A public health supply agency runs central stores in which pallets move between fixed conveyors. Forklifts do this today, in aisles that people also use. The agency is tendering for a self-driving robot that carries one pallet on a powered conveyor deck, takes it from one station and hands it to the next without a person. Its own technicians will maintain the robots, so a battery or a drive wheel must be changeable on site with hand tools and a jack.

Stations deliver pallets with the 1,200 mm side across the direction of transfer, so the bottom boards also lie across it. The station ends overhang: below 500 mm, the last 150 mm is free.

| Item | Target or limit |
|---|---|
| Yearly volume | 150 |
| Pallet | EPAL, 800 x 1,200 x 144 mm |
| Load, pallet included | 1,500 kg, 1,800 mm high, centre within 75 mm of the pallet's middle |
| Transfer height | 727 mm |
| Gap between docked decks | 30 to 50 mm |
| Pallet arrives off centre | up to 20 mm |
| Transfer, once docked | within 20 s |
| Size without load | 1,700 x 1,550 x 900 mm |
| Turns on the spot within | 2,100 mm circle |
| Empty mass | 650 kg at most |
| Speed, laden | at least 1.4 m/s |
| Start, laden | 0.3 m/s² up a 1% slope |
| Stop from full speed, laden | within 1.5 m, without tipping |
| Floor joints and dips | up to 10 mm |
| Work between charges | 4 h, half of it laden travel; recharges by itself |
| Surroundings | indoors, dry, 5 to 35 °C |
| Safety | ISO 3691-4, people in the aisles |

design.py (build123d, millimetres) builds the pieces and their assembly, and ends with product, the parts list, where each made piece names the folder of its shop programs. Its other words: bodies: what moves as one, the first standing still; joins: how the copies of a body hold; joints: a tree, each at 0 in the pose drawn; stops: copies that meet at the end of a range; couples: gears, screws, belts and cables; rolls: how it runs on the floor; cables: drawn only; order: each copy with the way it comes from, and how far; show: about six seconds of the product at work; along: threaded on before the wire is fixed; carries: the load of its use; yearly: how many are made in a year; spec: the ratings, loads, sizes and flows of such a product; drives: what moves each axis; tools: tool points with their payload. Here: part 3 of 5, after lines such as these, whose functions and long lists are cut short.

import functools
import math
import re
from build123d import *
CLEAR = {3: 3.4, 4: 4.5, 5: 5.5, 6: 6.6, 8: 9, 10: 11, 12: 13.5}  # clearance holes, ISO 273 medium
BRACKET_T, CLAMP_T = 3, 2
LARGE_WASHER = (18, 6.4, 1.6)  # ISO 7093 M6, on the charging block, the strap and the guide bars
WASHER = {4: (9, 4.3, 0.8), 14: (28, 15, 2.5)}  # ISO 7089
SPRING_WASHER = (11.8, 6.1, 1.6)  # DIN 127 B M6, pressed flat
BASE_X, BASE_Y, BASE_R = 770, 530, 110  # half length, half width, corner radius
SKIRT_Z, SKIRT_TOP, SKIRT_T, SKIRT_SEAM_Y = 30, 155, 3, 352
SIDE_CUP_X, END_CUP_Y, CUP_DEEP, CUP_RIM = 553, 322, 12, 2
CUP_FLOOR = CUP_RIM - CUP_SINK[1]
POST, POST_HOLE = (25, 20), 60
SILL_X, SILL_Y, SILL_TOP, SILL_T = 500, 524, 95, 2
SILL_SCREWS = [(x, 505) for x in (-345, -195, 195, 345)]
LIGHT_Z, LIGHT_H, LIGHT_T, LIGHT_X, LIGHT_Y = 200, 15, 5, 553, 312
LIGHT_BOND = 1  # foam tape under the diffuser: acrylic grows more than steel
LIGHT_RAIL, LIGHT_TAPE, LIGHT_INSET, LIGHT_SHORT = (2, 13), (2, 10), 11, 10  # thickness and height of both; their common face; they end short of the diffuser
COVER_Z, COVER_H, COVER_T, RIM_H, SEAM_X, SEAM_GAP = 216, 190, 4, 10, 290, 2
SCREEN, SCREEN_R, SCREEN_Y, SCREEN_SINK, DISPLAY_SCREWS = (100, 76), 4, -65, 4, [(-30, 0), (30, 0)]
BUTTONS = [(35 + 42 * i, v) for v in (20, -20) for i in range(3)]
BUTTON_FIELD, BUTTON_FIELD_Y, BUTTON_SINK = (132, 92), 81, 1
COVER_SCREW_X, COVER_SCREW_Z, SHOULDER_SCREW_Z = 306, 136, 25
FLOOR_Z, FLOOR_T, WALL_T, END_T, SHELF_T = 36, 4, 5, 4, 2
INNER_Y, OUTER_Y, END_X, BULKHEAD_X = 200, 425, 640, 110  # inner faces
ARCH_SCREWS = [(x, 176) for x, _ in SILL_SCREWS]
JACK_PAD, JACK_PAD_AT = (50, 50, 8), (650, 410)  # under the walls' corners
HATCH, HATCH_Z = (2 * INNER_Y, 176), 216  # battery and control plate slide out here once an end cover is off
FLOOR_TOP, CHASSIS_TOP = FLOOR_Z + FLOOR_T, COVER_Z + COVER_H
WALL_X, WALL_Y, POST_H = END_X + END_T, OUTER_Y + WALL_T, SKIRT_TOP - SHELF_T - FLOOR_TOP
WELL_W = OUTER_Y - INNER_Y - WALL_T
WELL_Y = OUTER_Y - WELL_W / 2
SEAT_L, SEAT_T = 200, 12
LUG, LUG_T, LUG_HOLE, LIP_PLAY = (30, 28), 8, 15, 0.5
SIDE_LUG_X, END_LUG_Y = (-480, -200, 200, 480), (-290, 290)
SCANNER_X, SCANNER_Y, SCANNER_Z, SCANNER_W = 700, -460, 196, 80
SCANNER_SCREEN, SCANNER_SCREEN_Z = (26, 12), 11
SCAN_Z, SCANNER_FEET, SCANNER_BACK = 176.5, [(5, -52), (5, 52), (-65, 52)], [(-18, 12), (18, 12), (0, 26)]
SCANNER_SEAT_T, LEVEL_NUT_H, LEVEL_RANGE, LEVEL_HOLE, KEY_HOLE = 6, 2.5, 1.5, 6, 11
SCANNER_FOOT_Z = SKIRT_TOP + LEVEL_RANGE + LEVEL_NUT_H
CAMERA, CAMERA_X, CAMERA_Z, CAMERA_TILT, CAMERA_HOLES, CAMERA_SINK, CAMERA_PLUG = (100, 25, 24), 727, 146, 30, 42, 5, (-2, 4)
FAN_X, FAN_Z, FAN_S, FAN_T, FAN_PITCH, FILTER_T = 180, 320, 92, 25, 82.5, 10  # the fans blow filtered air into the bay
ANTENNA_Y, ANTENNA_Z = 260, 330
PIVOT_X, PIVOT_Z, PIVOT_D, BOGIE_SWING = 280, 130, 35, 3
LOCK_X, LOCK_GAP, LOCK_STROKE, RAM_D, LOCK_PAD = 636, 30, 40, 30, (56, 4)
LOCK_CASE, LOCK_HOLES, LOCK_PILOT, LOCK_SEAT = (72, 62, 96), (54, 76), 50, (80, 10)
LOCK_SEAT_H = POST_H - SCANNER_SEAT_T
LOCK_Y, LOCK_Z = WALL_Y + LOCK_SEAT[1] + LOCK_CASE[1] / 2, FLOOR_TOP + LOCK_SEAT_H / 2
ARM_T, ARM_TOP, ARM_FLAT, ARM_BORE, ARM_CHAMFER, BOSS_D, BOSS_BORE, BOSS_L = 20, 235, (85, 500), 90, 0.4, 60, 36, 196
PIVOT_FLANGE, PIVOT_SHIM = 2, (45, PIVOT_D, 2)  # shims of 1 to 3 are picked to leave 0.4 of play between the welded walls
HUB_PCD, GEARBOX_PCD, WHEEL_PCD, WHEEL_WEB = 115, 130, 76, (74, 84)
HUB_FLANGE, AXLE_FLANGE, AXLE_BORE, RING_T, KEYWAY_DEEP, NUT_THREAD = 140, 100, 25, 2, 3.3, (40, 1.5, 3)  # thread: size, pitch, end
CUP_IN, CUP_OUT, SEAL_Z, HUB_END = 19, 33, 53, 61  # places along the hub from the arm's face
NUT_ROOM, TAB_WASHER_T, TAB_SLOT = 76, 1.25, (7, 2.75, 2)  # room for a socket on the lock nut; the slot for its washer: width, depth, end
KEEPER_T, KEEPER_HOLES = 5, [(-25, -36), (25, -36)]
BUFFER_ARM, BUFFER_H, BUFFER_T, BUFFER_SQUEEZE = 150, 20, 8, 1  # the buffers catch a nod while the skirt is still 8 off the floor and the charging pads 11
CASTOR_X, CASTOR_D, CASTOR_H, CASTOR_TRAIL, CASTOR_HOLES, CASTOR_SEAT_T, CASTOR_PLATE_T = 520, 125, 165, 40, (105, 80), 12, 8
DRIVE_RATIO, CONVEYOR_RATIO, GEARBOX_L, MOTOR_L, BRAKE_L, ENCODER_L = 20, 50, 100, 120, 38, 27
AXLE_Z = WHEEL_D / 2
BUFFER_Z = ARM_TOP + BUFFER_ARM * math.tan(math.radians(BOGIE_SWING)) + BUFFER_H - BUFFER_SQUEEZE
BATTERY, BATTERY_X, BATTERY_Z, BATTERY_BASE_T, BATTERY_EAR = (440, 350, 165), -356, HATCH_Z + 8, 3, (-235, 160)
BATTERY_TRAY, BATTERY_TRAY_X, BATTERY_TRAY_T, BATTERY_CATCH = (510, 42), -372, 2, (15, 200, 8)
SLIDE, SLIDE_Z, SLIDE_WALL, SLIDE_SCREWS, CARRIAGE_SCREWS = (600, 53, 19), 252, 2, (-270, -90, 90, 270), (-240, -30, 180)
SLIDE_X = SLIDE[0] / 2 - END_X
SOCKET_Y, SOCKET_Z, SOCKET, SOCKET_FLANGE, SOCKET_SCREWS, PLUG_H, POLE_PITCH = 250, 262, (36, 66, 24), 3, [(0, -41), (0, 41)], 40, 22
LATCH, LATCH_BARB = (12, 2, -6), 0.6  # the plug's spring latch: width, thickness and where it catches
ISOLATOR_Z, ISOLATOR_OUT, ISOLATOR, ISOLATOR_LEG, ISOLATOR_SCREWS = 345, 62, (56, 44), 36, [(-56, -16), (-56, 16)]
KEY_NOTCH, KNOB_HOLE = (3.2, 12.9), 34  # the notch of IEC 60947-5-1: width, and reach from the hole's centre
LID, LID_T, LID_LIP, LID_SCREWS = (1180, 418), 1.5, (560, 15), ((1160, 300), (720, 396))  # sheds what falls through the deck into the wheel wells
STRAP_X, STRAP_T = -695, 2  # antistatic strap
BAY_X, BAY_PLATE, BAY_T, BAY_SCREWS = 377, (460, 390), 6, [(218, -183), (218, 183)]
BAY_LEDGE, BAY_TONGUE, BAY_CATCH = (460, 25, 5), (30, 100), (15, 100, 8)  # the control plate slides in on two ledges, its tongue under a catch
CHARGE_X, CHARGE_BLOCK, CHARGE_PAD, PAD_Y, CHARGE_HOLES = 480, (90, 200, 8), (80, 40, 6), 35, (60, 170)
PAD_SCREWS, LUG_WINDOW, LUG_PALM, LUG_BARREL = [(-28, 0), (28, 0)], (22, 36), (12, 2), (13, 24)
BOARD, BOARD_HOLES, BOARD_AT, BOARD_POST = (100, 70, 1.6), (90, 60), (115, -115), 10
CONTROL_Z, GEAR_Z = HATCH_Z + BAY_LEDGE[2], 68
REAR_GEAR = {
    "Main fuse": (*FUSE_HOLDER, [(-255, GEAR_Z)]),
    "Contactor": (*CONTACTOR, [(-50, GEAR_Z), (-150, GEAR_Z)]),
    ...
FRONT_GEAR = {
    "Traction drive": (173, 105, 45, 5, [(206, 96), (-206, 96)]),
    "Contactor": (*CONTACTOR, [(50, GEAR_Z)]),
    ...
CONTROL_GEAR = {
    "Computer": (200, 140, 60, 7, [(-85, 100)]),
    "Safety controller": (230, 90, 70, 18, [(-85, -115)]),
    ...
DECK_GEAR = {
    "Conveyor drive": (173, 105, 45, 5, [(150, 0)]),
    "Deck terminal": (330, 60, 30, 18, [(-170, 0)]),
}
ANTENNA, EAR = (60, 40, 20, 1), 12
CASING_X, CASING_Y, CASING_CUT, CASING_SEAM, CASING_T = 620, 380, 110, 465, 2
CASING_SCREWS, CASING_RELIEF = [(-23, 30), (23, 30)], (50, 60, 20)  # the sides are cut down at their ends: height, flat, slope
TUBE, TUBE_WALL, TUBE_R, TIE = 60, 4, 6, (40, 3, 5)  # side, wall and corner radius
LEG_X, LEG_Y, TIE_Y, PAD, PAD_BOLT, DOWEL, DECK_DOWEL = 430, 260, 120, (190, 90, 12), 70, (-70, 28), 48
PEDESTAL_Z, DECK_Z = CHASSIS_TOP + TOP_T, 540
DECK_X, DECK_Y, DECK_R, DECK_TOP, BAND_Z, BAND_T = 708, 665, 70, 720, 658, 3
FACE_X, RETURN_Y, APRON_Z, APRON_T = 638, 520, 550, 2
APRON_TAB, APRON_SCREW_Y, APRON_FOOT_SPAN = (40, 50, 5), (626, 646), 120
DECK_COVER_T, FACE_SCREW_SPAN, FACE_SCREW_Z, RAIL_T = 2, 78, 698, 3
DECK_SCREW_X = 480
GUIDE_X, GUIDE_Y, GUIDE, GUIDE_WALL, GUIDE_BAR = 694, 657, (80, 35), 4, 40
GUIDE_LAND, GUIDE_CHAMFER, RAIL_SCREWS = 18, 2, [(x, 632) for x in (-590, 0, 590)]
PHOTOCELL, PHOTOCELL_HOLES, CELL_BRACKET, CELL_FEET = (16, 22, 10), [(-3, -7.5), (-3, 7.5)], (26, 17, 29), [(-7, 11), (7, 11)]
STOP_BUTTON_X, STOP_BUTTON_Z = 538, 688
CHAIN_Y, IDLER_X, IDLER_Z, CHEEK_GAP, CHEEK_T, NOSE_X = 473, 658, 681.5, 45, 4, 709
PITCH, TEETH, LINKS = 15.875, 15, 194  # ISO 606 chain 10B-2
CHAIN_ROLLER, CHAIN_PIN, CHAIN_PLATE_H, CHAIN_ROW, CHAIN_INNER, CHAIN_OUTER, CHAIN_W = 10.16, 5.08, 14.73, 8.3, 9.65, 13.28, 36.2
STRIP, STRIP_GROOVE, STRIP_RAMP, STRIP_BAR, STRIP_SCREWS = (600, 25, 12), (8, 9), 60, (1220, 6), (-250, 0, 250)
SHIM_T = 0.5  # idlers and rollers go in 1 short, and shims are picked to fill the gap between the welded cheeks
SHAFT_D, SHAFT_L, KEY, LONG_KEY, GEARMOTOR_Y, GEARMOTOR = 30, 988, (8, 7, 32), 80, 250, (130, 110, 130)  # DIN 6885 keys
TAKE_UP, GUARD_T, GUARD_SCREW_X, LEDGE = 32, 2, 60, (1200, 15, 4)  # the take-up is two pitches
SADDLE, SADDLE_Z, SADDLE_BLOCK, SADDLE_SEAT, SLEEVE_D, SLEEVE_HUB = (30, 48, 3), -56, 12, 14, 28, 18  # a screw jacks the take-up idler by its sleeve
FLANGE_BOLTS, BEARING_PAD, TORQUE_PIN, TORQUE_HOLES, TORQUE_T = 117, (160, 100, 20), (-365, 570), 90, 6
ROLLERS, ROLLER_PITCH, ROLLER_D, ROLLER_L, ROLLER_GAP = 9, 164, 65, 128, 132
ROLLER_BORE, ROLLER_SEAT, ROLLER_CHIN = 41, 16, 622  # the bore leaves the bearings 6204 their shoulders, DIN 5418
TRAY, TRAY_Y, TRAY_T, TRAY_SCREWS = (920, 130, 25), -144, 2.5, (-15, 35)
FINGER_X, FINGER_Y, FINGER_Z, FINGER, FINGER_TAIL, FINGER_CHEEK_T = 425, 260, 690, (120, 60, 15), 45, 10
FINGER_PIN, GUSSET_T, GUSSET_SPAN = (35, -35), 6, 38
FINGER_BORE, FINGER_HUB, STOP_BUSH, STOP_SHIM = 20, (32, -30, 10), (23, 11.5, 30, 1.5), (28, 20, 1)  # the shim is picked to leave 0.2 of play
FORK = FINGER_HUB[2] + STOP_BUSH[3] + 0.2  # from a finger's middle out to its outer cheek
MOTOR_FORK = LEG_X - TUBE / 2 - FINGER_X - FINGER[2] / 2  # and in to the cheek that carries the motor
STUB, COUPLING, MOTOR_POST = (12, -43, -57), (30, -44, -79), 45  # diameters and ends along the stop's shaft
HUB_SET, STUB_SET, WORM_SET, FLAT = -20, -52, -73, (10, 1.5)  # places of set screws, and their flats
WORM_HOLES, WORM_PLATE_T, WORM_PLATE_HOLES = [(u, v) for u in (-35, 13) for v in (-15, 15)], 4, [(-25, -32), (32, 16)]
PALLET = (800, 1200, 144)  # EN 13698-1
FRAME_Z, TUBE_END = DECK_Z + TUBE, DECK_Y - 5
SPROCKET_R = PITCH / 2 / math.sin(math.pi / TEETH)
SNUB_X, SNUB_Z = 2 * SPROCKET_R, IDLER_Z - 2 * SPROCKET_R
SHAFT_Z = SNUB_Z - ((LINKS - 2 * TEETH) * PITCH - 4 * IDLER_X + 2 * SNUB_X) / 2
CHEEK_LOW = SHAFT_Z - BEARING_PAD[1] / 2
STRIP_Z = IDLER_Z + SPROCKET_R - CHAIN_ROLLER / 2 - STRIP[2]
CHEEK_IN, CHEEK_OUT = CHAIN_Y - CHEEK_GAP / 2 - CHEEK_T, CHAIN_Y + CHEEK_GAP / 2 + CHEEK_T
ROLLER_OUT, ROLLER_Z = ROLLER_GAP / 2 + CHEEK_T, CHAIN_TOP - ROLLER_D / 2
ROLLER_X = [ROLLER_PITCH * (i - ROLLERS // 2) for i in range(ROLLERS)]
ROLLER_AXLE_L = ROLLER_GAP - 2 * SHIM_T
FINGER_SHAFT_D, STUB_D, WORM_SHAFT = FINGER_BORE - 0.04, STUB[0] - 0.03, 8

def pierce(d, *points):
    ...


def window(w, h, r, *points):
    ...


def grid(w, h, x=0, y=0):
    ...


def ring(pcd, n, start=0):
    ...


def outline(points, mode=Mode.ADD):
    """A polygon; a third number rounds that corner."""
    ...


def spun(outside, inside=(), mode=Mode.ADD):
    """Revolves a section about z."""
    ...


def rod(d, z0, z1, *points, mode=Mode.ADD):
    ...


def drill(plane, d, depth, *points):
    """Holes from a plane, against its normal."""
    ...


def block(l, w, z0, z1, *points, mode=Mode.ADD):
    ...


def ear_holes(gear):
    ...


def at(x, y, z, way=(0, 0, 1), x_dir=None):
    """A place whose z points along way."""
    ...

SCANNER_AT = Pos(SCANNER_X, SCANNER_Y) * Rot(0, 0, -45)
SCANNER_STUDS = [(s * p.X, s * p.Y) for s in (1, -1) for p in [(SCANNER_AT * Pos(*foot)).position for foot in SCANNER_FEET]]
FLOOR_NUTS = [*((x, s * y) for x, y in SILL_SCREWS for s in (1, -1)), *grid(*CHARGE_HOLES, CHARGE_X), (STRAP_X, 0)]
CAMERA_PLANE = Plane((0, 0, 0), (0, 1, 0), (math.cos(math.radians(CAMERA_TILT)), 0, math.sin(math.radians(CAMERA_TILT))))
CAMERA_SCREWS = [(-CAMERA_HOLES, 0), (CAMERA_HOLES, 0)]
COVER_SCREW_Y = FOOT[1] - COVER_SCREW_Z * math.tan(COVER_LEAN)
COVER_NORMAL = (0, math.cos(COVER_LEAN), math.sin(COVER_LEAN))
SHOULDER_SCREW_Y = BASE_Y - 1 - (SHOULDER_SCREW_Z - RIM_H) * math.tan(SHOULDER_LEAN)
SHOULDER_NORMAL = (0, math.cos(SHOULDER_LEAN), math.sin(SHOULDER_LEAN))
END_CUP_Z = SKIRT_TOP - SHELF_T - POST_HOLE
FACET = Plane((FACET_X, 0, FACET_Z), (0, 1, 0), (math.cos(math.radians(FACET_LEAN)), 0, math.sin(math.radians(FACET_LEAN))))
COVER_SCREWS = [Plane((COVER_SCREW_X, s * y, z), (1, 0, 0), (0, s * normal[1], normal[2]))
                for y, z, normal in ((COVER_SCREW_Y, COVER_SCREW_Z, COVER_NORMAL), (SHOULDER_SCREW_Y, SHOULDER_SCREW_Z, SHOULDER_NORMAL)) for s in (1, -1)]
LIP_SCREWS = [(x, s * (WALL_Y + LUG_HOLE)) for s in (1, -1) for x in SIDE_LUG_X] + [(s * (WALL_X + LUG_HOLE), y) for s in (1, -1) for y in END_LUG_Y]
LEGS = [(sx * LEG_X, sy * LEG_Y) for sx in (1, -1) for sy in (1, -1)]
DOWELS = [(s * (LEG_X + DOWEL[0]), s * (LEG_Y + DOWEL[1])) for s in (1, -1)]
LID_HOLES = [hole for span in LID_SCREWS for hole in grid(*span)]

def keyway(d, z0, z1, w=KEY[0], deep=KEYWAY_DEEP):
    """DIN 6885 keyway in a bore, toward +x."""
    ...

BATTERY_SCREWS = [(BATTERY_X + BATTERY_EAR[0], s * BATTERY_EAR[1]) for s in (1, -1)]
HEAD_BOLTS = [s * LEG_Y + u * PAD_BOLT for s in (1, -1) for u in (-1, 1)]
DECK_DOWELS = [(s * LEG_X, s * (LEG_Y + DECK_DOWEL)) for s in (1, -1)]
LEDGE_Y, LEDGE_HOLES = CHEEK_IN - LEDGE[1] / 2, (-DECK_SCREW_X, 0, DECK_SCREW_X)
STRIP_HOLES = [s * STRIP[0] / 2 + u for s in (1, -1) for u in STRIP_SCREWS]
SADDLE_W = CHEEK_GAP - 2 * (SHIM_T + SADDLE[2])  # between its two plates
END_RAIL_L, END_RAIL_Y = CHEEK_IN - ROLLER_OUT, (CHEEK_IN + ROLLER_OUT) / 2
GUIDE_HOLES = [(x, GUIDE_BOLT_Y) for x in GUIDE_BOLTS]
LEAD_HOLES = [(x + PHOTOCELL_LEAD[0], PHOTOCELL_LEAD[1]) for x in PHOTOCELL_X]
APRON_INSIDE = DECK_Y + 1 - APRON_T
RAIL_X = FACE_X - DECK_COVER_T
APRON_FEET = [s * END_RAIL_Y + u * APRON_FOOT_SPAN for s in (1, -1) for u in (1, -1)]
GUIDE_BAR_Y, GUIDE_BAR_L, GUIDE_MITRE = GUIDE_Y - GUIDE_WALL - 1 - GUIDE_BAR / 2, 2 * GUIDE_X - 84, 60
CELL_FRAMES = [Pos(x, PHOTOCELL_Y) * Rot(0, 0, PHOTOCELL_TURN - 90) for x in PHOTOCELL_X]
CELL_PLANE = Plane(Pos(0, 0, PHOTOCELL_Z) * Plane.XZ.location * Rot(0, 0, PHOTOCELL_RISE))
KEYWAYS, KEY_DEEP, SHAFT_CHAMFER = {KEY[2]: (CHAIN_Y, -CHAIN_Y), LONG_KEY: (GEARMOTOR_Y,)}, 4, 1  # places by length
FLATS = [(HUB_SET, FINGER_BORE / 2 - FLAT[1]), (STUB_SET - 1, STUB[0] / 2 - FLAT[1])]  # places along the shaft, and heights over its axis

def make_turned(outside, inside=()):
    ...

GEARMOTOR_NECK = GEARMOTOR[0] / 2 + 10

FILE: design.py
@functools.cache
def chain_path():
    """The pins of one chain, clockwise from the top of the rear idler, and for each wheel its centre and the angle of one pin on it."""
    step, drop, run = 360 / TEETH, (SNUB_Z - SHAFT_Z) / PITCH, (IDLER_X - SNUB_X) / PITCH
    # the straight before each wheel in pitches, its centre, where the chain meets it, and the turn round it
    wheels = [(2 * IDLER_X / PITCH, (IDLER_X, IDLER_Z), 90, -180), (run, (SNUB_X, SNUB_Z), 90, 90), (drop, (0, SHAFT_Z), 0, -180), (drop, (-SNUB_X, SNUB_Z), 0, 90), (run, (-IDLER_X, IDLER_Z), 270, -180)]
    on = lambda centre, angle: Vector(*centre) + Vector(SPROCKET_R, 0).rotate(Axis.Z, angle)
    pins, phases, here, s = [], [], on((-IDLER_X, IDLER_Z), 90), 0
    for straight, centre, meet, turn in wheels:
        way = (on(centre, meet) - here).normalized()
        while s < straight:
            pins.append(here + way * s * PITCH)
            s += 1
        s -= straight
        phases.append((centre, meet + math.copysign(s * step, turn)))
        while s < abs(turn) / step - 1e-6:
            pins.append(on(centre, meet + math.copysign(s * step, turn)))
            s += 1
        here, s = on(centre, meet + turn), s - abs(turn) / step
    return pins, phases


def make_chain():
    pins, ends, plate = chain_path()[0], [(-PITCH / 2, 0), (PITCH / 2, 0)], 1.6
    with BuildPart() as inner:
        with BuildSketch(Plane.XY.offset(-CHAIN_OUTER / 2), Plane.XY.offset(CHAIN_INNER / 2)):
            SlotCenterToCenter(PITCH, CHAIN_PLATE_H)
        extrude(amount=(CHAIN_OUTER - CHAIN_INNER) / 2)
        rod(CHAIN_ROLLER, -CHAIN_INNER / 2, CHAIN_INNER / 2, *ends)
        rod(CHAIN_PIN + 0.2, -CHAIN_W, CHAIN_W, *ends, mode=Mode.SUBTRACT)
    with BuildPart() as outer:
        with BuildSketch(*[Plane.XY.offset(z - plate / 2) for z in (-15.8, -plate / 2, plate / 2, 15.8)]):
            SlotCenterToCenter(PITCH, CHAIN_PLATE_H)
        extrude(amount=plate)
        rod(CHAIN_PIN, -CHAIN_W / 2, CHAIN_W / 2, *ends)
    links = [Pos((p + q) / 2) * Rot(0, 0, math.degrees(math.atan2(q.Y - p.Y, q.X - p.X))) for p, q in zip(pins, pins[1:] + pins[:1])]
    return Part(Compound([*(inner.part.solid().moved(place * Pos(0, 0, s * CHAIN_ROW)) for place in links[::2] for s in (1, -1)), *(outer.part.solid().moved(place) for place in links[1::2])]).wrapped)


def duplex_sprocket(bore, half, phase=0):
    seat = CHAIN_ROLLER / 2 + 0.05
    with BuildSketch() as teeth:
        Circle(41.6)
        with PolarLocations(SPROCKET_R, TEETH, phase):
            Circle(seat, mode=Mode.SUBTRACT)
            Polygon((-2.4, -4.5), (5, -8.4), (5, 8.4), (-2.4, 4.5), align=None, mode=Mode.SUBTRACT)
    with BuildPart() as sprocket:
        with BuildSketch(*[Plane.XY.offset(s * CHAIN_ROW - 4.5) for s in (1, -1)]):
            add(teeth.sketch)
        extrude(amount=9)
        rod(56, -half, half)
        rod(bore, -half, half, mode=Mode.SUBTRACT)
    return sprocket.part

def make_idler():
    return duplex_sprocket(22.1, SLEEVE_HUB)


def make_idler_sleeve():
    half, hub = CHEEK_GAP / 2 - SHIM_T, SLEEVE_HUB + 0.1
    return make_turned([(SLEEVE_D - 1, -half), (SLEEVE_D, 0.5 - half), (SLEEVE_D, -hub), (22, -hub), (22, hub), (SLEEVE_D, hub), (SLEEVE_D, half - 0.5), (SLEEVE_D - 1, half)],
                       [(10.1, half), (10.1, -half)])


def make_drive_sprocket():
    blank = duplex_sprocket(SHAFT_D, 20, chain_path()[1][2][1] - 90)
    with BuildPart() as sprocket:
        add(blank)
        keyway(SHAFT_D, -20, 20)
        drill(Plane.XZ.offset(30), 6, 20, (0, 0))
    return sprocket.part


def make_key(length=KEY[2]):
    with BuildPart() as key:
        with BuildSketch():
            SlotOverall(length, KEY[0])
        extrude(amount=KEY[1])
    return key.part


def make_flange_housing():
    with BuildPart() as housing:
        with BuildSketch():
            outline([(-FLANGE_BOLTS / 2 - 34, 0, 15.5), (0, -44.4, 40), (FLANGE_BOLTS / 2 + 34, 0, 15.5), (0, 44.4, 40)])
            pierce(16, (-FLANGE_BOLTS / 2, 0), (FLANGE_BOLTS / 2, 0))
        extrude(amount=14)
        spun([(76, 14), (72, 31)])
        rod(39.8, 0, 31, mode=Mode.SUBTRACT)
        rod(60, 0, 8, mode=Mode.SUBTRACT)
    return housing.part


def make_flange_insert():
    with BuildPart() as insert:
        spun([(39.7, 2.1), (39.7, 40.2)], [(SHAFT_D, 40.2), (SHAFT_D, 2.1)])
        drill(Plane.YZ.offset(21), 6, 10, (0, 35.2))
    return insert.part


def make_worm_motor():
    with BuildPart() as case:
        with BuildSketch():
            with Locations((-11, 0)):
                RectangleRounded(58, 40, 3)
        extrude(amount=-33)
        rod(13, 0, 1)
        with Locations(Location((-66, 0, -16.5), (0, 90, 0))):
            Cylinder(31.5 / 2, 52)
        rod(8.1, -30, 1, mode=Mode.SUBTRACT)
        rod(4, -6, 0, *WORM_HOLES, mode=Mode.SUBTRACT)
    return case.part


def make_worm_shaft():
    with BuildPart() as shaft:
        spun([(8, -29.9), (8, 24.5), (7, 25)])
        block(8, 2, 9, 25, (0, 4), mode=Mode.SUBTRACT)
    return shaft.part


def make_coupling():
    d, start, end = COUPLING
    with BuildPart() as coupling:
        spun([(d, end), (d, end + 11), (d - 2, end + 11), (d - 2, start - 13), (d, start - 13), (d, start)])
        rod(STUB[0], start, STUB[2] - 1, mode=Mode.SUBTRACT)
        rod(WORM_SHAFT, end, end + 14, mode=Mode.SUBTRACT)
        drill(Plane.XZ, 4, d, (0, STUB_SET), (0, WORM_SET))
    return coupling.part


def make_slide_rail():
    """The slide's fixed channel; its back lies on the wall."""
    with BuildPart() as rail:
        block(*SLIDE[:2], 0, SLIDE[2] - 5)
        block(SLIDE[0], SLIDE[1] - 2 * SLIDE_WALL, SLIDE_WALL, SLIDE[2], mode=Mode.SUBTRACT)
        drill(Plane.XY.offset(SLIDE_WALL), CLEAR[5], SLIDE_WALL, *[(u, 0) for u in SLIDE_SCREWS])
    return rail.part


def make_slide_carriage():
    high = SLIDE[1] - 2 * SLIDE_WALL - 0.2
    with BuildPart() as carriage:
        block(SLIDE[0], high, SLIDE_WALL + 0.1, SLIDE[2])
        block(SLIDE[0], high - 2 * SLIDE_WALL, 0, SLIDE[2] - 4, mode=Mode.SUBTRACT)
        drill(Plane.XY.offset(SLIDE[2]), 12, 4, *[(u, 0) for u in SLIDE_SCREWS])
        drill(Plane.XY.offset(SLIDE[2]), 5, 4, *[(u, 0) for u in CARRIAGE_SCREWS])
    return carriage.part


def socket_x(length, sockets, i):
    return (i - (sockets - 1) / 2) * min((length - 6) / sockets, 30)


def make_unit(length, width, high, sockets):
    """An enclosed unit with two mounting ears and a row of keyed sockets on top."""
    with BuildPart() as unit:
        with BuildSketch():
            RectangleRounded(length + 2 * EAR, min(width, 30), 2)
            pierce(CLEAR[4], *[(u * (length + EAR) / 2, 0) for u in (-1, 1)])
        extrude(amount=2)
        with BuildSketch():
            RectangleRounded(length, width, 3)
        extrude(amount=high)
        block(min(14, length / sockets - 2), 16, high, high + 8, *[(socket_x(length, sockets, i), 0) for i in range(sockets)])
        if width >= 100:  # cooling fins
            block(length - 10, 4, high - 10, high, *[(0, s * y) for s in (1, -1) for y in range(18, width // 2 - 4, 8)], mode=Mode.SUBTRACT)
    return unit.part


BATTERY_POLES, POLE_H = [(120, SOCKET_Z - BATTERY_Z + u * POLE_PITCH) for u in (1, 0, -1)], 14  # glands for plus, minus and data on the outer end


def make_battery():
    half, (x, y) = BATTERY[0] / 2, BATTERY_EAR
    with BuildPart() as battery:
        with BuildSketch():
            RectangleRounded(*BATTERY[:2], 8)
        extrude(amount=BATTERY[2])
        block(60, 30, 0, BATTERY_BASE_T, (x + 15, y), (x + 15, -y))  # ears
        block(40, BATTERY_CATCH[1], 0, BATTERY_BASE_T, (half, 0))  # tongue
        rod(CLEAR[5], 0, BATTERY_BASE_T, (x, y), (x, -y), mode=Mode.SUBTRACT)
        with BuildSketch(Plane.YZ.offset(-half)):
            with Locations(*BATTERY_POLES):
                Circle(9)
        extrude(amount=-POLE_H)
        block(30, 140, 22, 38, (-half - 15, 0))  # handle
        block(20, 116, 22, 38, (-half - 10, 0), mode=Mode.SUBTRACT)
    return battery.part


def make_battery_socket():
    wide, high, deep = SOCKET
    with BuildPart() as housing:
        with BuildSketch():
            RectangleRounded(wide + 8, high + 28, 4)
            pierce(CLEAR[4], *SOCKET_SCREWS)
        extrude(amount=SOCKET_FLANGE)
        with BuildSketch():
            RectangleRounded(wide, high, 3)
        extrude(amount=-deep)
        block(wide - 6, high - 6, 6 - deep, SOCKET_FLANGE, mode=Mode.SUBTRACT)
        block(wide - 4, LATCH[0] + 2, LATCH[2] - 5, LATCH[2] + 0.1, mode=Mode.SUBTRACT)
    return housing.part


def make_battery_plug():
    (wide, high, deep), (broad, thick, catch) = SOCKET, LATCH
    side, root = (6.2 - wide) / 2, PLUG_H - 6
    with BuildPart() as housing:
        with BuildSketch(Plane.XY.offset(SOCKET_FLANGE)):
            RectangleRounded(wide, high, 3)
        extrude(amount=PLUG_H - SOCKET_FLANGE)
        block(wide - 6.2, high - 6.2, 7 - deep, SOCKET_FLANGE)
        block(8, high - 10, PLUG_H, PLUG_H + 14)  # grip
        with BuildSketch(Plane.XY.offset(root)):
            with Locations((side, 0)):
                Rectangle(4 * thick, broad + 2)
        extrude(amount=-root - deep, mode=Mode.SUBTRACT)
        with BuildSketch(Plane.XZ):
            outline([(side, root), (side, catch), (side - LATCH_BARB, catch), (side, catch - 4), (side + thick, catch - 4), (side + thick, root)])
        extrude(amount=broad / 2, both=True)
    return housing.part


def make_scanner():
    half = SCANNER_W / 2
    with BuildPart() as scanner:
        with BuildSketch():
            outline([(-half, -half, 4), (half, -half, 26), (half, half, 26), (-half, half, 4)])
        extrude(amount=36)
        spun([(52, -36), (60, -32), (72, -6), (76, -6), (76, 0)])  # optics hood
        drill(Plane.YZ.offset(10 - half), 5, 10, *SCANNER_BACK)
        with BuildSketch(Plane.YZ.offset(half)):  # status display
            with Locations((0, SCANNER_SCREEN_Z)):
                RectangleRounded(*SCANNER_SCREEN, 1)
        extrude(amount=-1, mode=Mode.SUBTRACT)
    return scanner.part


def make_camera():
    deep = CAMERA[2]
    with BuildPart() as camera:
        with BuildSketch():
            RectangleRounded(*CAMERA[:2], 10)
            pierce(CLEAR[4], *CAMERA_SCREWS)
        extrude(amount=deep)
        rod(12, deep - 1, deep, (-26, 0), (0, 0), (26, 0), mode=Mode.SUBTRACT)
        rod(8, deep - CAMERA_SINK, deep, *CAMERA_SCREWS, mode=Mode.SUBTRACT)
    return camera.part


def make_fan():
    with BuildPart() as fan:
        with BuildSketch():
            RectangleRounded(FAN_S, FAN_S, 4)
            pierce(FAN_S - 4, (0, 0))
            pierce(4.3, *grid(FAN_PITCH, FAN_PITCH))
        extrude(amount=FAN_T)
        block(FAN_S - 2, 4, 0, 3)
        block(4, FAN_S - 2, 0, 3)
        rod(37, 0, FAN_T - 1)
        with Locations(*[Rot(0, 0, 360 * i / 7) * Pos(29, 0, 14) * Rot(40, 0, 0) for i in range(7)]):
            Box(26, 22, 1.2)
    return fan.part


def make_fan_filter():
    with BuildPart() as grille:
        with BuildSketch():
            RectangleRounded(FAN_S + 4, FAN_S + 4, 6)
            pierce(4.3, *grid(FAN_PITCH, FAN_PITCH))
            window(70, 7, 2, *[(0, 10 * i) for i in range(-3, 4)])
        extrude(amount=FILTER_T)
    return grille.part


def make_display():
    with BuildPart() as display:
        with BuildSketch():
            RectangleRounded(SCREEN[0] + 8, SCREEN[1] + 8, 4)
        extrude(amount=2)
        with BuildSketch():
            RectangleRounded(SCREEN[0] - 0.6, SCREEN[1] - 0.6, 4)
        extrude(amount=-28)
        block(SCREEN[0] - 6, SCREEN[1] - 6, -SCREEN_SINK, 2, mode=Mode.SUBTRACT)
        rod(4, -28, -18, *DISPLAY_SCREWS, mode=Mode.SUBTRACT)
    return display.part


def make_button(grip=0):
    with BuildPart() as button:
        spun([(22, -13), (22, 0), (29, 0), (29, 6), (26, 8), (22, 8), (21, 10)])
        if grip:
            block(4, grip, 10, 10 + grip)
    return button.part


def make_isolator_collar():
    """Its key lies in the bracket's notch."""
    with BuildPart() as collar:
        spun([(22, -13), (22, 0), (29, 0), (29, 6), (26, 8)], [(8.1, 8), (8.1, -13)])
        block(KEY_NOTCH[0] - 0.2, 3, -2.5, 0, (0, 11))
    return collar.part


def make_isolator_knob():
    """Its spindle ends in a blade that turns the switch."""
    with BuildPart() as knob:
        spun([(8, -14), (8, 8), (28, 8), (28, 18)])
        block(5, 26, 18, 36)
        block(3, 7, -22, -14)
    return knob.part


def make_isolator():
    body = make_contact_block(*ISOLATOR)
    with BuildPart() as switch:
        add(body)
        rod(8, -19.5, -12, mode=Mode.SUBTRACT)
    return switch.part


def make_stop_collar():
    return make_turned([(22, -13), (22, 0), (50, 0), (50, 2), (29.5, 2), (29.5, 11)], [(18, 11), (18, 5), (0, 5), (0, -13)])


def make_stop_head():
    return make_turned([(18, 10), (18, 20), (40, 20, 1.5), (40, 39, 9)])


def make_contact_block(side=29, deep=36):
    with BuildPart() as contacts:
        rod(29, -6, 0)
        block(side, side, -deep, -6)
        rod(22, -12, 0, mode=Mode.SUBTRACT)
    return contacts.part


def make_photocell():
    """It looks along x."""
    deep, high, thick = PHOTOCELL
    with BuildPart() as cell:
        block(deep, high, 0, thick)
        drill(Plane.YZ.offset(deep / 2), 7, 1, (-4, thick / 2), (4, thick / 2))
        rod(CLEAR[3], 0, thick, *PHOTOCELL_HOLES, mode=Mode.SUBTRACT)
    return cell.part


def make_pallet():
    x, y = PALLET[0] / 2, PALLET[1] / 2
    runners, rows = ((50 - x, 100), (0, 145), (x - 50, 100)), (72.5 - y, 0, y - 72.5)
    with BuildPart() as pallet:
        for middle, wide in runners:
            block(wide, PALLET[1], 0, 22, (middle, 0))
            block(wide, 145, 22, 100, *[(middle, row) for row in rows])
        block(PALLET[0], 145, 100, 122, *[(0, row) for row in rows])
        block(145, PALLET[1], 122, PALLET[2], (72.5 - x, 0), (0, 0), (x - 72.5, 0))
        block(100, PALLET[1], 122, PALLET[2], (-164, 0), (164, 0))
    return pallet.part


# ---- where the copies stand; left (+y) comes before right, front (+x) before rear

SIDES = (1, -1)
HALF_TURN, FLIP = Rot(0, 0, 180), Rot(180, 0, 0)
UP, DOWN, AHEAD, BACK, LEFT, RIGHT = (0, 0, 1), (0, 0, -1), (1, 0, 0), (-1, 0, 0), (0, 1, 0), (0, -1, 0)


def twice(*places):
    """The places, then the same turned half round the robot's middle."""
    return [*places, *(HALF_TURN * place for place in places)]


def upright(x, y0, t, z=0):
    """Left and right places of a plate that stands along the robot, its inner face y0 from the middle."""
    return [at(x, y0 + t, z, RIGHT), at(x, -y0, z, RIGHT)]


def outward(x, y, z, x_dir=AHEAD):
    return [at(x, s * y, z, (0, s, 0), x_dir) for s in SIDES]


def on(frames, points=((0, 0),), z=0, flip=False):
    return [frame * Pos(*point, z) * (FLIP if flip else Pos()) for frame in frames for point in points]


def gear_places(*mounts):
    """The places of the units on these walls or plates, each given as (frame, gear)."""
    places = {}
    for frame, gear in mounts:
        for name, unit in gear.items():
            places.setdefault(name, []).extend(on([frame], unit[4]))
    return places


HERE = [Pos()]
HUBS = outward(0, WELL_Y + ARM_T / 2, AXLE_Z)
AXLES = outward(0, WELL_Y + ARM_T / 2, AXLE_Z, UP)
GEARBOXES = on(AXLES, z=-ARM_T)
MOTORS = on(GEARBOXES, z=-GEARBOX_L)
CASTORS = [Pos(sx * CASTOR_X, sy * WELL_Y, CASTOR_H) for sx in SIDES for sy in SIDES]
TAPERS = [hub * place for hub in HUBS for place in (Pos(0, 0, CUP_OUT), Pos(0, 0, CUP_IN) * FLIP)]
PIVOTS = outward(PIVOT_X, WELL_Y, PIVOT_Z)
BUFFERS = [Pos(PIVOT_X + u * BUFFER_ARM, s * WELL_Y, BUFFER_Z) for s in SIDES for u in SIDES]
SCANNERS = twice(Pos(0, 0, SCANNER_Z) * SCANNER_AT)
CAMERA_BRACKETS = twice(Pos(CAMERA_X, 0, CAMERA_Z)) + twice(Pos(CAMERA_X, 0, 2 * SCAN_Z - CAMERA_Z) * FLIP)
CAMERAS = [bracket * CAMERA_PLANE.location for bracket in CAMERA_BRACKETS]
LOCKS = [at(sx * LOCK_X, sy * LOCK_Y, LOCK_Z, UP, (sx, 0, 0)) for sx in SIDES for sy in SIDES]
LOCK_SEATS = [seat for s in SIDES for seat in outward(s * LOCK_X, WALL_Y, LOCK_Z)]
SLIDES = [at(SLIDE_X, s * INNER_Y, SLIDE_Z, (0, -s, 0)) for s in SIDES]
ANTENNAS = twice(at(WALL_X, ANTENNA_Y, ANTENNA_Z, AHEAD))
FANS = outward(FAN_X, INNER_Y + WALL_T, FAN_Z)
PADS = [at(CHARGE_X, s * PAD_Y, FLOOR_Z - CHARGE_BLOCK[2], DOWN) for s in SIDES]
LUGS = [at(CHARGE_X, s * PAD_Y, FLOOR_Z - CHARGE_BLOCK[2], UP, (0, s, 0)) for s in SIDES]
FRONT_AT, REAR_AT = twice(at(WALL_X, 0, 0, AHEAD))
WALL_GEAR = [(REAR_AT, REAR_GEAR), (FRONT_AT, FRONT_GEAR)]
SOCKET_AT, ISOLATOR_AT = REAR_AT * Pos(-SOCKET_Y, SOCKET_Z), REAR_AT * Pos(-SOCKET_Y, ISOLATOR_Z, ISOLATOR_OUT)
CONTROL_AT, TRAY_AT = Pos(BAY_X, 0, CONTROL_Z + BAY_T), Pos(0, TRAY_Y, FRAME_Z + TRAY_T)
COVERS = twice(Pos(0, 0, COVER_Z))
PANEL = COVERS[0] * FACET.location
CONTROLS = on([PANEL], BUTTONS, -BUTTON_SINK)
DECK_STOPS = twice(*[at(s * STOP_BUTTON_X, DECK_Y, STOP_BUTTON_Z, LEFT) for s in SIDES])
SIDE_CUPS = twice(*[at(s * SIDE_CUP_X, -BASE_Y, FLOOR_TOP + POST_HOLE, RIGHT) for s in SIDES])
END_CUPS = twice(*[at(BASE_X, s * END_CUP_Y, END_CUP_Z, AHEAD) for s in SIDES])
CASING_BRACKETS = twice(*[Pos(s * CASING_SEAM, CASING_Y - CASING_T, PEDESTAL_Z) for s in SIDES])
CHAINS = [at(0, s * CHAIN_Y, 0, RIGHT) for s in SIDES]
IDLER_WHEELS = [wheel for wheel in chain_path()[1] if wheel[0][0]]
IDLERS = [chain * Pos(*centre) * Rot(0, 0, phase) for chain in CHAINS for centre, phase in IDLER_WHEELS]
TAKE_UPS = [Pos(SNUB_X, s * CHAIN_Y, SNUB_Z + SADDLE_Z) for s in SIDES]
JACK_BAR_Z, JACK_TIP, JACK_L = -2 - SADDLE_BLOCK, (SADDLE_SEAT - 9) / 2, 55  # from a saddle's underside
SPROCKETS = [at(0, s * CHAIN_Y, SHAFT_Z, RIGHT, UP) for s in SIDES]
FLANGES = on(outward(0, CHEEK_IN - BEARING_PAD[2], SHAFT_Z), flip=True)
GEARMOTOR_AT = at(0, GEARMOTOR_Y, SHAFT_Z, LEFT)
CONVEYOR_MOTOR = at(GEARMOTOR_NECK, GEARMOTOR_Y, SHAFT_Z, BACK, UP)
TORQUE_Y = GEARMOTOR_Y - GEARMOTOR[1] / 2
ROLLER_AXES = [at(x, 0, ROLLER_Z, LEFT) for x in ROLLER_X]
ROLLER_BEARINGS = [axis * turn * Pos(0, 0, ROLLER_L / 2 - ROLLER_SEAT) for axis in ROLLER_AXES for turn in (Pos(), FLIP)]
FINGERS = twice(at(FINGER_X + FINGER[2] / 2, FINGER_Y, FINGER_Z, AHEAD))
WORMS = on(FINGERS, z=MOTOR_FORK - FINGER_CHEEK_T - MOTOR_POST - WORM_PLATE_T)
GUIDES = twice(Pos(0, 0, DECK_TOP))
BAR_TOP = GUIDE_WALL + GUIDE_BAR
RAIL_POST = GUIDE[0] - GUIDE_WALL - BAR_TOP
CELL_BRACKETS = [guide * Pos(0, 0, BAR_TOP) * frame for guide in GUIDES for frame in CELL_FRAMES]
PHOTOCELLS = [bracket * CELL_PLANE.location for bracket in CELL_BRACKETS]
COVER_FIXINGS = twice(*[Pos(s * COVER_SCREW_X, COVER_SCREW_Y, COVER_Z + COVER_SCREW_Z) for s in SIDES])
SHOULDER_FIXINGS = twice(*[Pos(s * COVER_SCREW_X, SHOULDER_SCREW_Y, COVER_Z + SHOULDER_SCREW_Z) for s in SIDES])
END_RAILS = twice(*[Pos(RAIL_X, s * END_RAIL_Y, 0) for s in SIDES])
CHAIN_GUARDS = twice(Pos(0, CHEEK_IN - BEARING_PAD[2] / 2, 0))
TAB_HOLES, TRAY_HOLES = [(s * LEG_X, y) for s in SIDES for y in APRON_SCREW_Y], [(s * LEG_X, y) for s in SIDES for y in TRAY_SCREWS]
FLANGE_HOLES = [(u * FLANGE_BOLTS / 2, 0) for u in SIDES]

PLACES = {
    "Floor plate": [Pos(0, 0, FLOOR_Z)],
    "Floor nut": on(HERE, FLOOR_NUTS, FLOOR_TOP),
    "Jack pad": on(HERE, grid(2 * JACK_PAD_AT[0], 2 * JACK_PAD_AT[1]), FLOOR_Z - JACK_PAD[2]),
    "Inner wall": upright(0, INNER_Y, WALL_T),
    "Outer wall": upright(0, OUTER_Y, WALL_T),
    "End wall": twice(at(END_X, 0, 0, AHEAD)),
    "Bulkhead": twice(at(BULKHEAD_X, 0, 0, AHEAD)),
    "Pedestal seat": twice(Pos(LEG_X, LEG_Y, CHASSIS_TOP - SEAT_T), Pos(LEG_X, -LEG_Y, CHASSIS_TOP) * FLIP),
    "Castor seat": CASTORS[2:],
    "Buffer plate": BUFFERS,
    "Battery catch": [Pos(-BULKHEAD_X - END_T - BATTERY_CATCH[0] / 2, 0, BATTERY_Z + BATTERY_BASE_T + 1)],
    "Plate ledge": [Pos(BAY_X, INNER_Y, HATCH_Z), Pos(BAY_X, -INNER_Y, CONTROL_Z) * FLIP],
    "Plate catch": [Pos(BULKHEAD_X + END_T + BAY_CATCH[0] / 2, 0, CONTROL_Z + BAY_T + LIP_PLAY)],
    "Lock seat": LOCK_SEATS,
    "Pivot collar": [pivot * turn * Pos(0, 0, WELL_W / 2) for pivot in PIVOTS for turn in (FLIP, Pos())],
    "Skirt post": [*(Pos(sx * SIDE_CUP_X, sy * (BASE_Y - CUP_DEEP - POST[1] / 2), FLOOR_TOP) for sx in SIDES for sy in SIDES),
                   *twice(*[at(BASE_X - CUP_DEEP - POST[1] / 2, s * END_CUP_Y, SKIRT_TOP - SHELF_T, DOWN, LEFT) for s in SIDES])],
    "Shelf": twice(Pos(0, 0, SKIRT_TOP - SHELF_T)),
    "Scanner seat": on(SCANNERS, z=FLOOR_TOP + LOCK_SEAT_H - SCANNER_Z),
    "Camera bracket": CAMERA_BRACKETS,
    "Camera nut": on(CAMERAS, CAMERA_SCREWS, -BRACKET_T, True),
    "Slot roof": twice(Pos(0, 0, LIGHT_Z - SHELF_T)),
    "Light rail": twice(Pos(0, 0, LIGHT_Z)),
    "Cover lug": twice(*[Pos(x, WALL_Y, CHASSIS_TOP - COVER_T - LIP_PLAY - LUG_T) for x in SIDE_LUG_X],
                       *[at(WALL_X, y, CHASSIS_TOP - COVER_T - LIP_PLAY - LUG_T, UP, RIGHT) for y in END_LUG_Y]),
    "Cover bracket": COVER_FIXINGS,
    "Cover nut": on([fixing * at(0, 0, 0, COVER_NORMAL) for fixing in COVER_FIXINGS], z=-COVER_T - BRACKET_T, flip=True),
    "Shoulder bracket": SHOULDER_FIXINGS,
    "Shoulder nut": on([fixing * at(0, 0, 0, SHOULDER_NORMAL) for fixing in SHOULDER_FIXINGS], z=-COVER_T - BRACKET_T, flip=True),
    "Bogie buffer": on(BUFFERS, flip=True),
    "Lock case": LOCKS,
    "Lock ram": LOCKS,
    "Lock pad": LOCKS,
    "Lock screw": on(LOCK_SEATS, grid(*LOCK_HOLES), LOCK_SEAT[1] + LOCK_CASE[1]),
    "Bogie arm": upright(0, WELL_Y - ARM_T / 2, ARM_T, AXLE_Z),
    "Pivot boss": PIVOTS,
    "Castor pad": CASTORS[:2],
    "Pivot bush": [pivot * turn * Pos(0, 0, BOSS_L / 2) for pivot in PIVOTS for turn in (FLIP, Pos())],
    "Pivot shim": [pivot * turn * Pos(0, 0, BOSS_L / 2 + PIVOT_FLANGE) for pivot in PIVOTS for turn in (FLIP, Pos())],
    "Pivot pin": outward(PIVOT_X, WALL_Y, PIVOT_Z),
    "Pin keeper": upright(PIVOT_X, WALL_Y, KEEPER_T, PIVOT_Z),
    "Keeper screw": [at(PIVOT_X + u, s * (WALL_Y + KEEPER_T), PIVOT_Z + v, (0, s, 0)) for s in SIDES for u, v in KEEPER_HOLES],
    "Hub housing": HUBS,
    "Hub screw": on(HUBS, ring(HUB_PCD, 6), 12),
    "Bearing cup": TAPERS,
    "Bearing cone": TAPERS,
    "Hub seal": on(HUBS, z=HUB_END, flip=True),
    "Wheel axle": AXLES,
    "Nut washer": on(AXLES, flip=True),
    "Lock nut": on(AXLES, z=-TAB_WASHER_T, flip=True),
    "Wheel centre": AXLES,
    "Tyre": AXLES,
    "Wheel ring": on(AXLES, z=WHEEL_WEB[1]),
    "Wheel screw": on(AXLES, ring(WHEEL_PCD, 6), WHEEL_WEB[1] + RING_T),
    "Wheel hatch": twice(Pos()),
    "Hatch screw": twice(*[at(x, WALL_Y + SHELF_T, z, LEFT) for x, z in ARCH_SCREWS]),
    "Planetary housing": GEARBOXES,
    "Planet carrier": GEARBOXES,
    "Traction stator": MOTORS,
    "Traction rotor": MOTORS,
    "Traction brake": on(MOTORS, z=-MOTOR_L),
    "Traction encoder": on(MOTORS, z=-MOTOR_L - BRAKE_L),
    "Gearbox screw": on(GEARBOXES, ring(GEARBOX_PCD, 4, 45), -12, True),
    "Castor plate": CASTORS,
    "Castor fork": CASTORS,
    "Castor wheels": [castor * at(-CASTOR_TRAIL, 0, CASTOR_D / 2 - CASTOR_H, LEFT) for castor in CASTORS],
    "Castor screw": on(CASTORS, grid(*CASTOR_HOLES), CASTOR_SEAT_T),
    "Castor nut": on(CASTORS, grid(*CASTOR_HOLES), -CASTOR_PLATE_T, True),
    "Charging block": [Pos(CHARGE_X, 0, FLOOR_Z - CHARGE_BLOCK[2])],
    "Charging pad": PADS,
    "Pad screw": on(PADS, PAD_SCREWS, CHARGE_PAD[2]),
    "Pad washer": on(PADS, PAD_SCREWS, -CHARGE_BLOCK[2], True),
    "Pad nut": on(PADS, PAD_SCREWS, -CHARGE_BLOCK[2] - LARGE_WASHER[2], True),
    "Terminal screw": on(PADS, z=CHARGE_PAD[2]),
    "Cable lug": LUGS,
    "Terminal washer": on(LUGS, z=LUG_PALM[1]),
    "Terminal nut": on(LUGS, z=LUG_PALM[1] + SPRING_WASHER[2]),
    "Block washer": on(HERE, grid(*CHARGE_HOLES, CHARGE_X), FLOOR_Z - CHARGE_BLOCK[2], True),
    "Block screw": on(HERE, grid(*CHARGE_HOLES, CHARGE_X), FLOOR_Z - CHARGE_BLOCK[2] - LARGE_WASHER[2], True),
    "Strap": [Pos(STRAP_X, 0, FLOOR_Z)],
    "Strap washer": on(HERE, [(STRAP_X, 0)], FLOOR_Z - STRAP_T, True),
    "Strap screw": on(HERE, [(STRAP_X, 0)], FLOOR_Z - STRAP_T - LARGE_WASHER[2], True),
    "Slide rail": SLIDES,
    "Slide carriage": SLIDES,
    "Slide screw": on(SLIDES, [(u, 0) for u in SLIDE_SCREWS], SLIDE_WALL),
    "Battery tray": [Pos(BATTERY_TRAY_X, 0, BATTERY_Z - BATTERY_TRAY_T)],
    "Battery nut": on(HERE, BATTERY_SCREWS, BATTERY_Z - BATTERY_TRAY_T, True),
    "Carriage screw": on(SLIDES, [(u, 0) for u in CARRIAGE_SCREWS], SLIDE[2] + BATTERY_TRAY_T),
    "Battery": [Pos(BATTERY_X, 0, BATTERY_Z)],
    "Battery screw": on(HERE, BATTERY_SCREWS, BATTERY_Z + BATTERY_BASE_T),
    "Battery socket": [SOCKET_AT],
    "Battery plug": [SOCKET_AT],
    "Socket screw": on([SOCKET_AT], SOCKET_SCREWS, SOCKET_FLANGE),
    "Control plate": [Pos(BAY_X, 0, CONTROL_Z)],
    "Plate screw": on([CONTROL_AT], BAY_SCREWS),
    **gear_places((CONTROL_AT, CONTROL_GEAR)),
    "Board standoff": on([CONTROL_AT], grid(*BOARD_HOLES, *BOARD_AT)),
    "Light board": on([CONTROL_AT], [BOARD_AT], BOARD_POST),
    "Board screw": on([CONTROL_AT], grid(*BOARD_HOLES, *BOARD_AT), BOARD_POST + BOARD[2]),
    "Control unit screw": on([CONTROL_AT], ear_holes(CONTROL_GEAR), 2),
    **gear_places(*WALL_GEAR),
    "Wall unit screw": [screw for wall, gear in WALL_GEAR for screw in on([wall], ear_holes(gear), 2)],
    "Fan": FANS,
    "Fan filter": on(FANS, z=FAN_T),
    "Fan screw": on(FANS, grid(FAN_PITCH, FAN_PITCH), FAN_T + FILTER_T),
    "Antenna": ANTENNAS,
    "Antenna screw": on(ANTENNAS, [(u * (ANTENNA[0] + EAR) / 2, 0) for u in SIDES], 2),
    "Camera": CAMERAS,
    "Camera screw": on(CAMERAS, CAMERA_SCREWS, CAMERA[2] - CAMERA_SINK),
    "Scanner": SCANNERS,
    "Scanner bracket": on(SCANNERS, z=SCANNER_FOOT_Z - SCANNER_Z),
    "Scanner screw": [scanner * at(-SCANNER_W / 2 - BRACKET_T, u, v, BACK) for scanner in SCANNERS for u, v in SCANNER_BACK],
    "Bracket screw": on(HERE, SCANNER_STUDS, FLOOR_TOP + LOCK_SEAT_H, True),
    "Level nut": [nut for z in (-LEVEL_NUT_H, BRACKET_T) for nut in on(HERE, SCANNER_STUDS, SCANNER_FOOT_Z + z)],
    "Sill": twice(Pos()),
    "Sill screw": on(twice(Pos()), SILL_SCREWS, FLOOR_Z - SILL_T, True),
    "Side skirt": twice(Pos()),
    "End skirt": twice(at(BASE_X - SKIRT_T, 0, 0, AHEAD)),
    "Side cup": SIDE_CUPS,
    "End cup": END_CUPS,
    "Cup screw": on(SIDE_CUPS + END_CUPS, z=CUP_FLOOR),
    "Bonding tape": twice(Pos(0, 0, LIGHT_Z)),

    "Light diffuser": twice(Pos(0, 0, LIGHT_Z + LIGHT_BOND)),
    "Light tape": twice(Pos(0, 0, LIGHT_Z + (LIGHT_H - LIGHT_TAPE[1]) / 2)),
    "Front cover": COVERS[:1],
    "Rear cover": COVERS[1:],
    "Side cover": COVERS,
    "Cover screw": [cover * plane.location for cover in COVERS for plane in COVER_SCREWS],
    "Display": on([PANEL], [(SCREEN_Y, 0)]),
    "Display clamp": on([PANEL], [(SCREEN_Y, 0)]),
    "Display screw": on([PANEL], [(SCREEN_Y + u, v) for u, v in DISPLAY_SCREWS], -30, True),
    "Start button": CONTROLS[:1],
    "Blue button": [CONTROLS[1], CONTROLS[4]],
    "Key switch": CONTROLS[2:4],
    "Stop collar": CONTROLS[5:] + DECK_STOPS,
    "Stop head": CONTROLS[5:] + DECK_STOPS,
    "Contact block": on([PANEL], BUTTONS, -COVER_T) + on(DECK_STOPS, z=-BAND_T),
    "Isolator bracket": [ISOLATOR_AT],
    "Isolator screw": on([ISOLATOR_AT], ISOLATOR_SCREWS, BRACKET_T - ISOLATOR_OUT),
    "Isolator collar": [ISOLATOR_AT],
    "Isolator knob": [ISOLATOR_AT],
    "Isolator": on([ISOLATOR_AT], z=-BRACKET_T),
    "Top plate": [Pos(0, 0, CHASSIS_TOP)],
    "Top screw": on(HERE, LIP_SCREWS, PEDESTAL_Z),
    "Bay lid": [Pos(0, 0, PEDESTAL_Z)],
    "Lid screw": on(HERE, LID_HOLES, PEDESTAL_Z + LID_T),
    "Pedestal dowel": on(HERE, DOWELS, PEDESTAL_Z + PAD[2] - 32),
    "Pedestal foot": twice(*[Pos(LEG_X, s * LEG_Y, PEDESTAL_Z) for s in SIDES]),
    "Pedestal leg": twice(*[Pos(LEG_X, s * LEG_Y, (PEDESTAL_Z + DECK_Z) / 2) * Rot(0, 0, 90) for s in SIDES]),
    "Pedestal head": twice(*[Pos(LEG_X, s * LEG_Y, DECK_Z - PAD[2]) * Rot(0, 0, 90) for s in SIDES]),
    "Deck dowel": on(HERE, DECK_DOWELS, DECK_Z - PAD[2]),
    "Cross tie": twice(at(LEG_X, 0, (PEDESTAL_Z + DECK_Z) / 2, RIGHT)),
    "Long tie": twice(at(0, TIE_Y, (PEDESTAL_Z + DECK_Z) / 2, AHEAD)),
    "Casing bracket": CASING_BRACKETS,
    "Casing nut": [bracket * at(u, -BRACKET_T, v, RIGHT) for bracket in CASING_BRACKETS for u, v in CASING_SCREWS],
    "Foot screw": on(HERE, [(x + u * PAD_BOLT, y) for x, y in LEGS for u in SIDES], PEDESTAL_Z + PAD[2]),
    "Casing end": twice(Pos(0, 0, PEDESTAL_Z)),
    "Casing side": upright(0, CASING_Y - CASING_T, CASING_T, PEDESTAL_Z),
    "Casing screw": [bracket * at(u, CASING_T, v, LEFT) for bracket in CASING_BRACKETS for u, v in CASING_SCREWS],
    "Cross tube": [Pos(s * LEG_X, 0, DECK_Z + TUBE / 2) for s in SIDES],
    "Chain cheek": upright(0, CHEEK_IN, CHEEK_T),
    "Outer cheek": upright(0, CHEEK_OUT - CHEEK_T, CHEEK_T),
    "Cover ledge": twice(Pos(0, LEDGE_Y, DECK_TOP - DECK_COVER_T - LEDGE[2])),
    "Deck lug": twice(*[Pos(s * DECK_SCREW_X, ROLLER_OUT, DECK_TOP - DECK_COVER_T - LEDGE[2]) for s in SIDES]),
    "Chain bar": [Pos(0, s * CHAIN_Y, STRIP_Z - STRIP_BAR[1]) for s in SIDES],
    "Jack bar": on(TAKE_UPS, z=JACK_BAR_Z),
    "Nose guard": twice(*[Pos(0, s * CHAIN_Y, 0) for s in SIDES]),
    "Bearing pad": upright(0, CHEEK_IN - BEARING_PAD[2], BEARING_PAD[2], SHAFT_Z),
    "Roller cheek": upright(0, ROLLER_GAP / 2, CHEEK_T),
    "Roller guard": twice(Pos(ROLLER_X[-1] + 2, 0, ROLLER_CHIN)),
    "End rail": END_RAILS,
    "Face nut": [rail * at(-RAIL_T, u * FACE_SCREW_SPAN, FACE_SCREW_Z, BACK) for rail in END_RAILS for u in SIDES],
    "Apron nut": on(END_RAILS, [(-19, u * APRON_FOOT_SPAN) for u in SIDES], APRON_Z + APRON_T + RAIL_T),
    "Side rib": twice(*[at(s * LEG_X - CHEEK_T / 2, (TUBE_END + CHEEK_OUT) / 2, (DECK_TOP - BAND_T + FRAME_Z) / 2, AHEAD) for s in SIDES]),
    "Side top": twice(Pos(0, 0, DECK_TOP - BAND_T)),
    "Side band": twice(Pos()),
    "Torque lug": [at(TORQUE_PIN[0], TORQUE_Y - TORQUE_T, TORQUE_PIN[1], RIGHT)],
    "Stop cheek": on(FINGERS, z=FORK),
    "Motor cheek": on(FINGERS, z=MOTOR_FORK - FINGER_CHEEK_T),
    "Stop gusset": twice(*[at(0, FINGER_Y + (u * GUSSET_SPAN + GUSSET_T) / 2, 0, RIGHT) for u in SIDES]),
    "Deck screw": on(HERE, [(s * LEG_X, y) for s in SIDES for y in HEAD_BOLTS], DECK_Z + TUBE_WALL),
    "Wear strip": [Pos(0, s * CHAIN_Y, STRIP_Z) * half for s in SIDES for half in twice(Pos(STRIP[0] / 2, 0, 0))],
    "Strip screw": on(HERE, [(x, s * CHAIN_Y) for s in SIDES for x in STRIP_HOLES], STRIP_Z + STRIP[2] - STRIP_GROOVE[1]),
    "Jack screw": on(TAKE_UPS, z=JACK_TIP - JACK_L, flip=True),
    "Jack nut": on(TAKE_UPS, z=JACK_BAR_Z, flip=True),
    "Saddle block": on(TAKE_UPS, flip=True),
    "Saddle plate": [Pos(0, s * CHAIN_Y, 0) * place for s in SIDES for place in upright(SNUB_X, SADDLE_W / 2, SADDLE[2], SNUB_Z)],
    "Idler": IDLERS,
    "Idler sleeve": IDLERS,
    "Idler shim": [idler * turn * Pos(0, 0, CHEEK_GAP / 2 - SHIM_T) for idler in IDLERS for turn in (Pos(), FLIP)],
    "Idler bolt": [at(x, s * CHEEK_IN, z, (0, -s, 0)) for s in SIDES for (x, z), _ in IDLER_WHEELS],
    "Idler nut": [at(x, s * CHEEK_OUT, z, (0, s, 0)) for s in SIDES for (x, z), _ in IDLER_WHEELS],
    "Drive shaft": [Pos(0, 0, SHAFT_Z) * Rot(0, 0, 90)],
    **{name: [Pos(0, y, SHAFT_Z + SHAFT_D / 2 - KEY_DEEP) * Rot(0, 0, 90) for y in ys] for name, ys in zip(("Shaft key", "Gearbox key"), KEYWAYS.values())},
    "Drive sprocket": SPROCKETS,
    "Sprocket screw": [sprocket * at(0, -SHAFT_D / 2 - 12, 0, RIGHT) for sprocket in SPROCKETS],
    "Bevel housing": [GEARMOTOR_AT],
    "Hollow shaft": [at(0, GEARMOTOR_Y, SHAFT_Z, LEFT, UP)],
    "Conveyor stator": [CONVEYOR_MOTOR],
    "Conveyor rotor": [CONVEYOR_MOTOR],
    "Conveyor brake": on([CONVEYOR_MOTOR], z=-MOTOR_L),
    "Conveyor encoder": on([CONVEYOR_MOTOR], z=-MOTOR_L - BRAKE_L),
    "Torque arm": [at(0, TORQUE_Y, SHAFT_Z, RIGHT)],
    "Arm screw": on([GEARMOTOR_AT], grid(TORQUE_HOLES, TORQUE_HOLES), -GEARMOTOR[1] / 2 - TORQUE_T, True),
    "Lug screw": [at(TORQUE_PIN[0], TORQUE_Y, TORQUE_PIN[1], LEFT)],
    "Flange housing": FLANGES,
    "Flange insert": FLANGES,
    "Flange washer": on(FLANGES, FLANGE_HOLES, 14),
    "Flange screw": on(FLANGES, FLANGE_HOLES, 14 + WASHER[14][2]),
    "Insert screw": [flange * at(SHAFT_D / 2 + 6, 0, 35.2, AHEAD) for flange in FLANGES],
    "Chain": CHAINS,
    "Chain guard": CHAIN_GUARDS,
    "Guard screw": on(CHAIN_GUARDS, [(u * GUARD_SCREW_X, 0) for u in SIDES], CHEEK_LOW - GUARD_T, True),
    "Roller": ROLLER_AXES,
    "Roller axle": ROLLER_AXES,
    "Roller bearing outer": ROLLER_BEARINGS,
    "Roller bearing inner": ROLLER_BEARINGS,
    "Roller spacer": on(ROLLER_BEARINGS, z=14),
    "Roller shim": [axis * turn * Pos(0, 0, ROLLER_AXLE_L / 2) for axis in ROLLER_AXES for turn in (Pos(), FLIP)],
    "Axle screw": [place for x in ROLLER_X for place in outward(x, ROLLER_OUT, ROLLER_Z)],
    "Guide rail": [guide * at(0, GUIDE_Y, GUIDE[0] / 2, RIGHT) for guide in GUIDES],
    "Rail cap": [guide * at(s * GUIDE_X, GUIDE_Y - (GUIDE_LAND + GUIDE_WALL) / 2, GUIDE[0] / 2, (-s, 0, 0), UP) for guide in GUIDES for s in SIDES],
    "Guide bar": on(GUIDES, [(0, GUIDE_BAR_Y)], BAR_TOP - GUIDE_BAR / 2),
    "Guide sleeve": on(GUIDES, GUIDE_HOLES, GUIDE_WALL),
    "Guide bolt": on(GUIDES, GUIDE_HOLES, -BAND_T, True),
    "Guide washer": on(GUIDES, GUIDE_HOLES, BAR_TOP),
    "Guide nut": on(GUIDES, GUIDE_HOLES, BAR_TOP + LARGE_WASHER[2]),
    "Lead grommet": on(GUIDES, LEAD_HOLES, -BAND_T, True),
    "Rail post": on(GUIDES, RAIL_SCREWS, BAR_TOP),
    "Rail screw": on(GUIDES, RAIL_SCREWS, GUIDE[0]),
    "Photocell bracket": CELL_BRACKETS,
    "Cell bracket screw": on(CELL_BRACKETS, CELL_FEET, CLAMP_T),
    "Photocell": PHOTOCELLS,
    "Photocell screw": on(PHOTOCELLS, PHOTOCELL_HOLES, PHOTOCELL[2]),
    "Side apron": twice(Pos()),
    "Apron tab": twice(*[Pos(s * LEG_X, APRON_INSIDE, DECK_Z - APRON_TAB[2]) for s in SIDES]),
    "Tab washer": on(twice(Pos()), TAB_HOLES, DECK_Z - APRON_TAB[2], True),
    "Tab screw": on(twice(Pos()), TAB_HOLES, DECK_Z - APRON_TAB[2] - WASHER[4][2], True),
    "End apron": twice(Pos()),
    "Apron screw": on(twice(Pos()), [(RAIL_X - 19, y) for y in APRON_FEET], APRON_Z, True),
    "Deck tray": [Pos(0, TRAY_Y, FRAME_Z)],
    "Tray nut": on([TRAY_AT], ear_holes(DECK_GEAR), -TRAY_T, True),
    "Tray washer": on([TRAY_AT], TRAY_HOLES),
    "Tray screw": on([TRAY_AT], TRAY_HOLES, WASHER[4][2]),
    **gear_places((TRAY_AT, DECK_GEAR)),
    "Deck unit screw": on([TRAY_AT], ear_holes(DECK_GEAR), 2),
    "Stop bush": [finger * place for finger in FINGERS for place in (Pos(0, 0, MOTOR_FORK), Pos(0, 0, FORK) * FLIP)],
    "Stop pin": on(FINGERS, [FINGER_PIN], FORK + FINGER_CHEEK_T - 32),
    "Motor standoff": on(FINGERS, WORM_PLATE_HOLES, MOTOR_FORK - FINGER_CHEEK_T, True),
    "Stop motor": WORMS,
    "Stop motor shaft": WORMS,
    "Motor plate": WORMS,
    "Stop motor screw": on(WORMS, WORM_HOLES, WORM_PLATE_T),
    "Motor plate screw": on(WORMS, WORM_PLATE_HOLES, flip=True),
    "Stop finger": FINGERS,
    "Stop hub": FINGERS,
    "Stop shim": on(FINGERS, z=FINGER_HUB[1] - STOP_SHIM[2]),
    "Stop shaft": FINGERS,
    "Finger screw": [finger * at(0, FLATS[0][1] + 8, HUB_SET, LEFT) for finger in FINGERS],
    "Stop coupling": FINGERS,
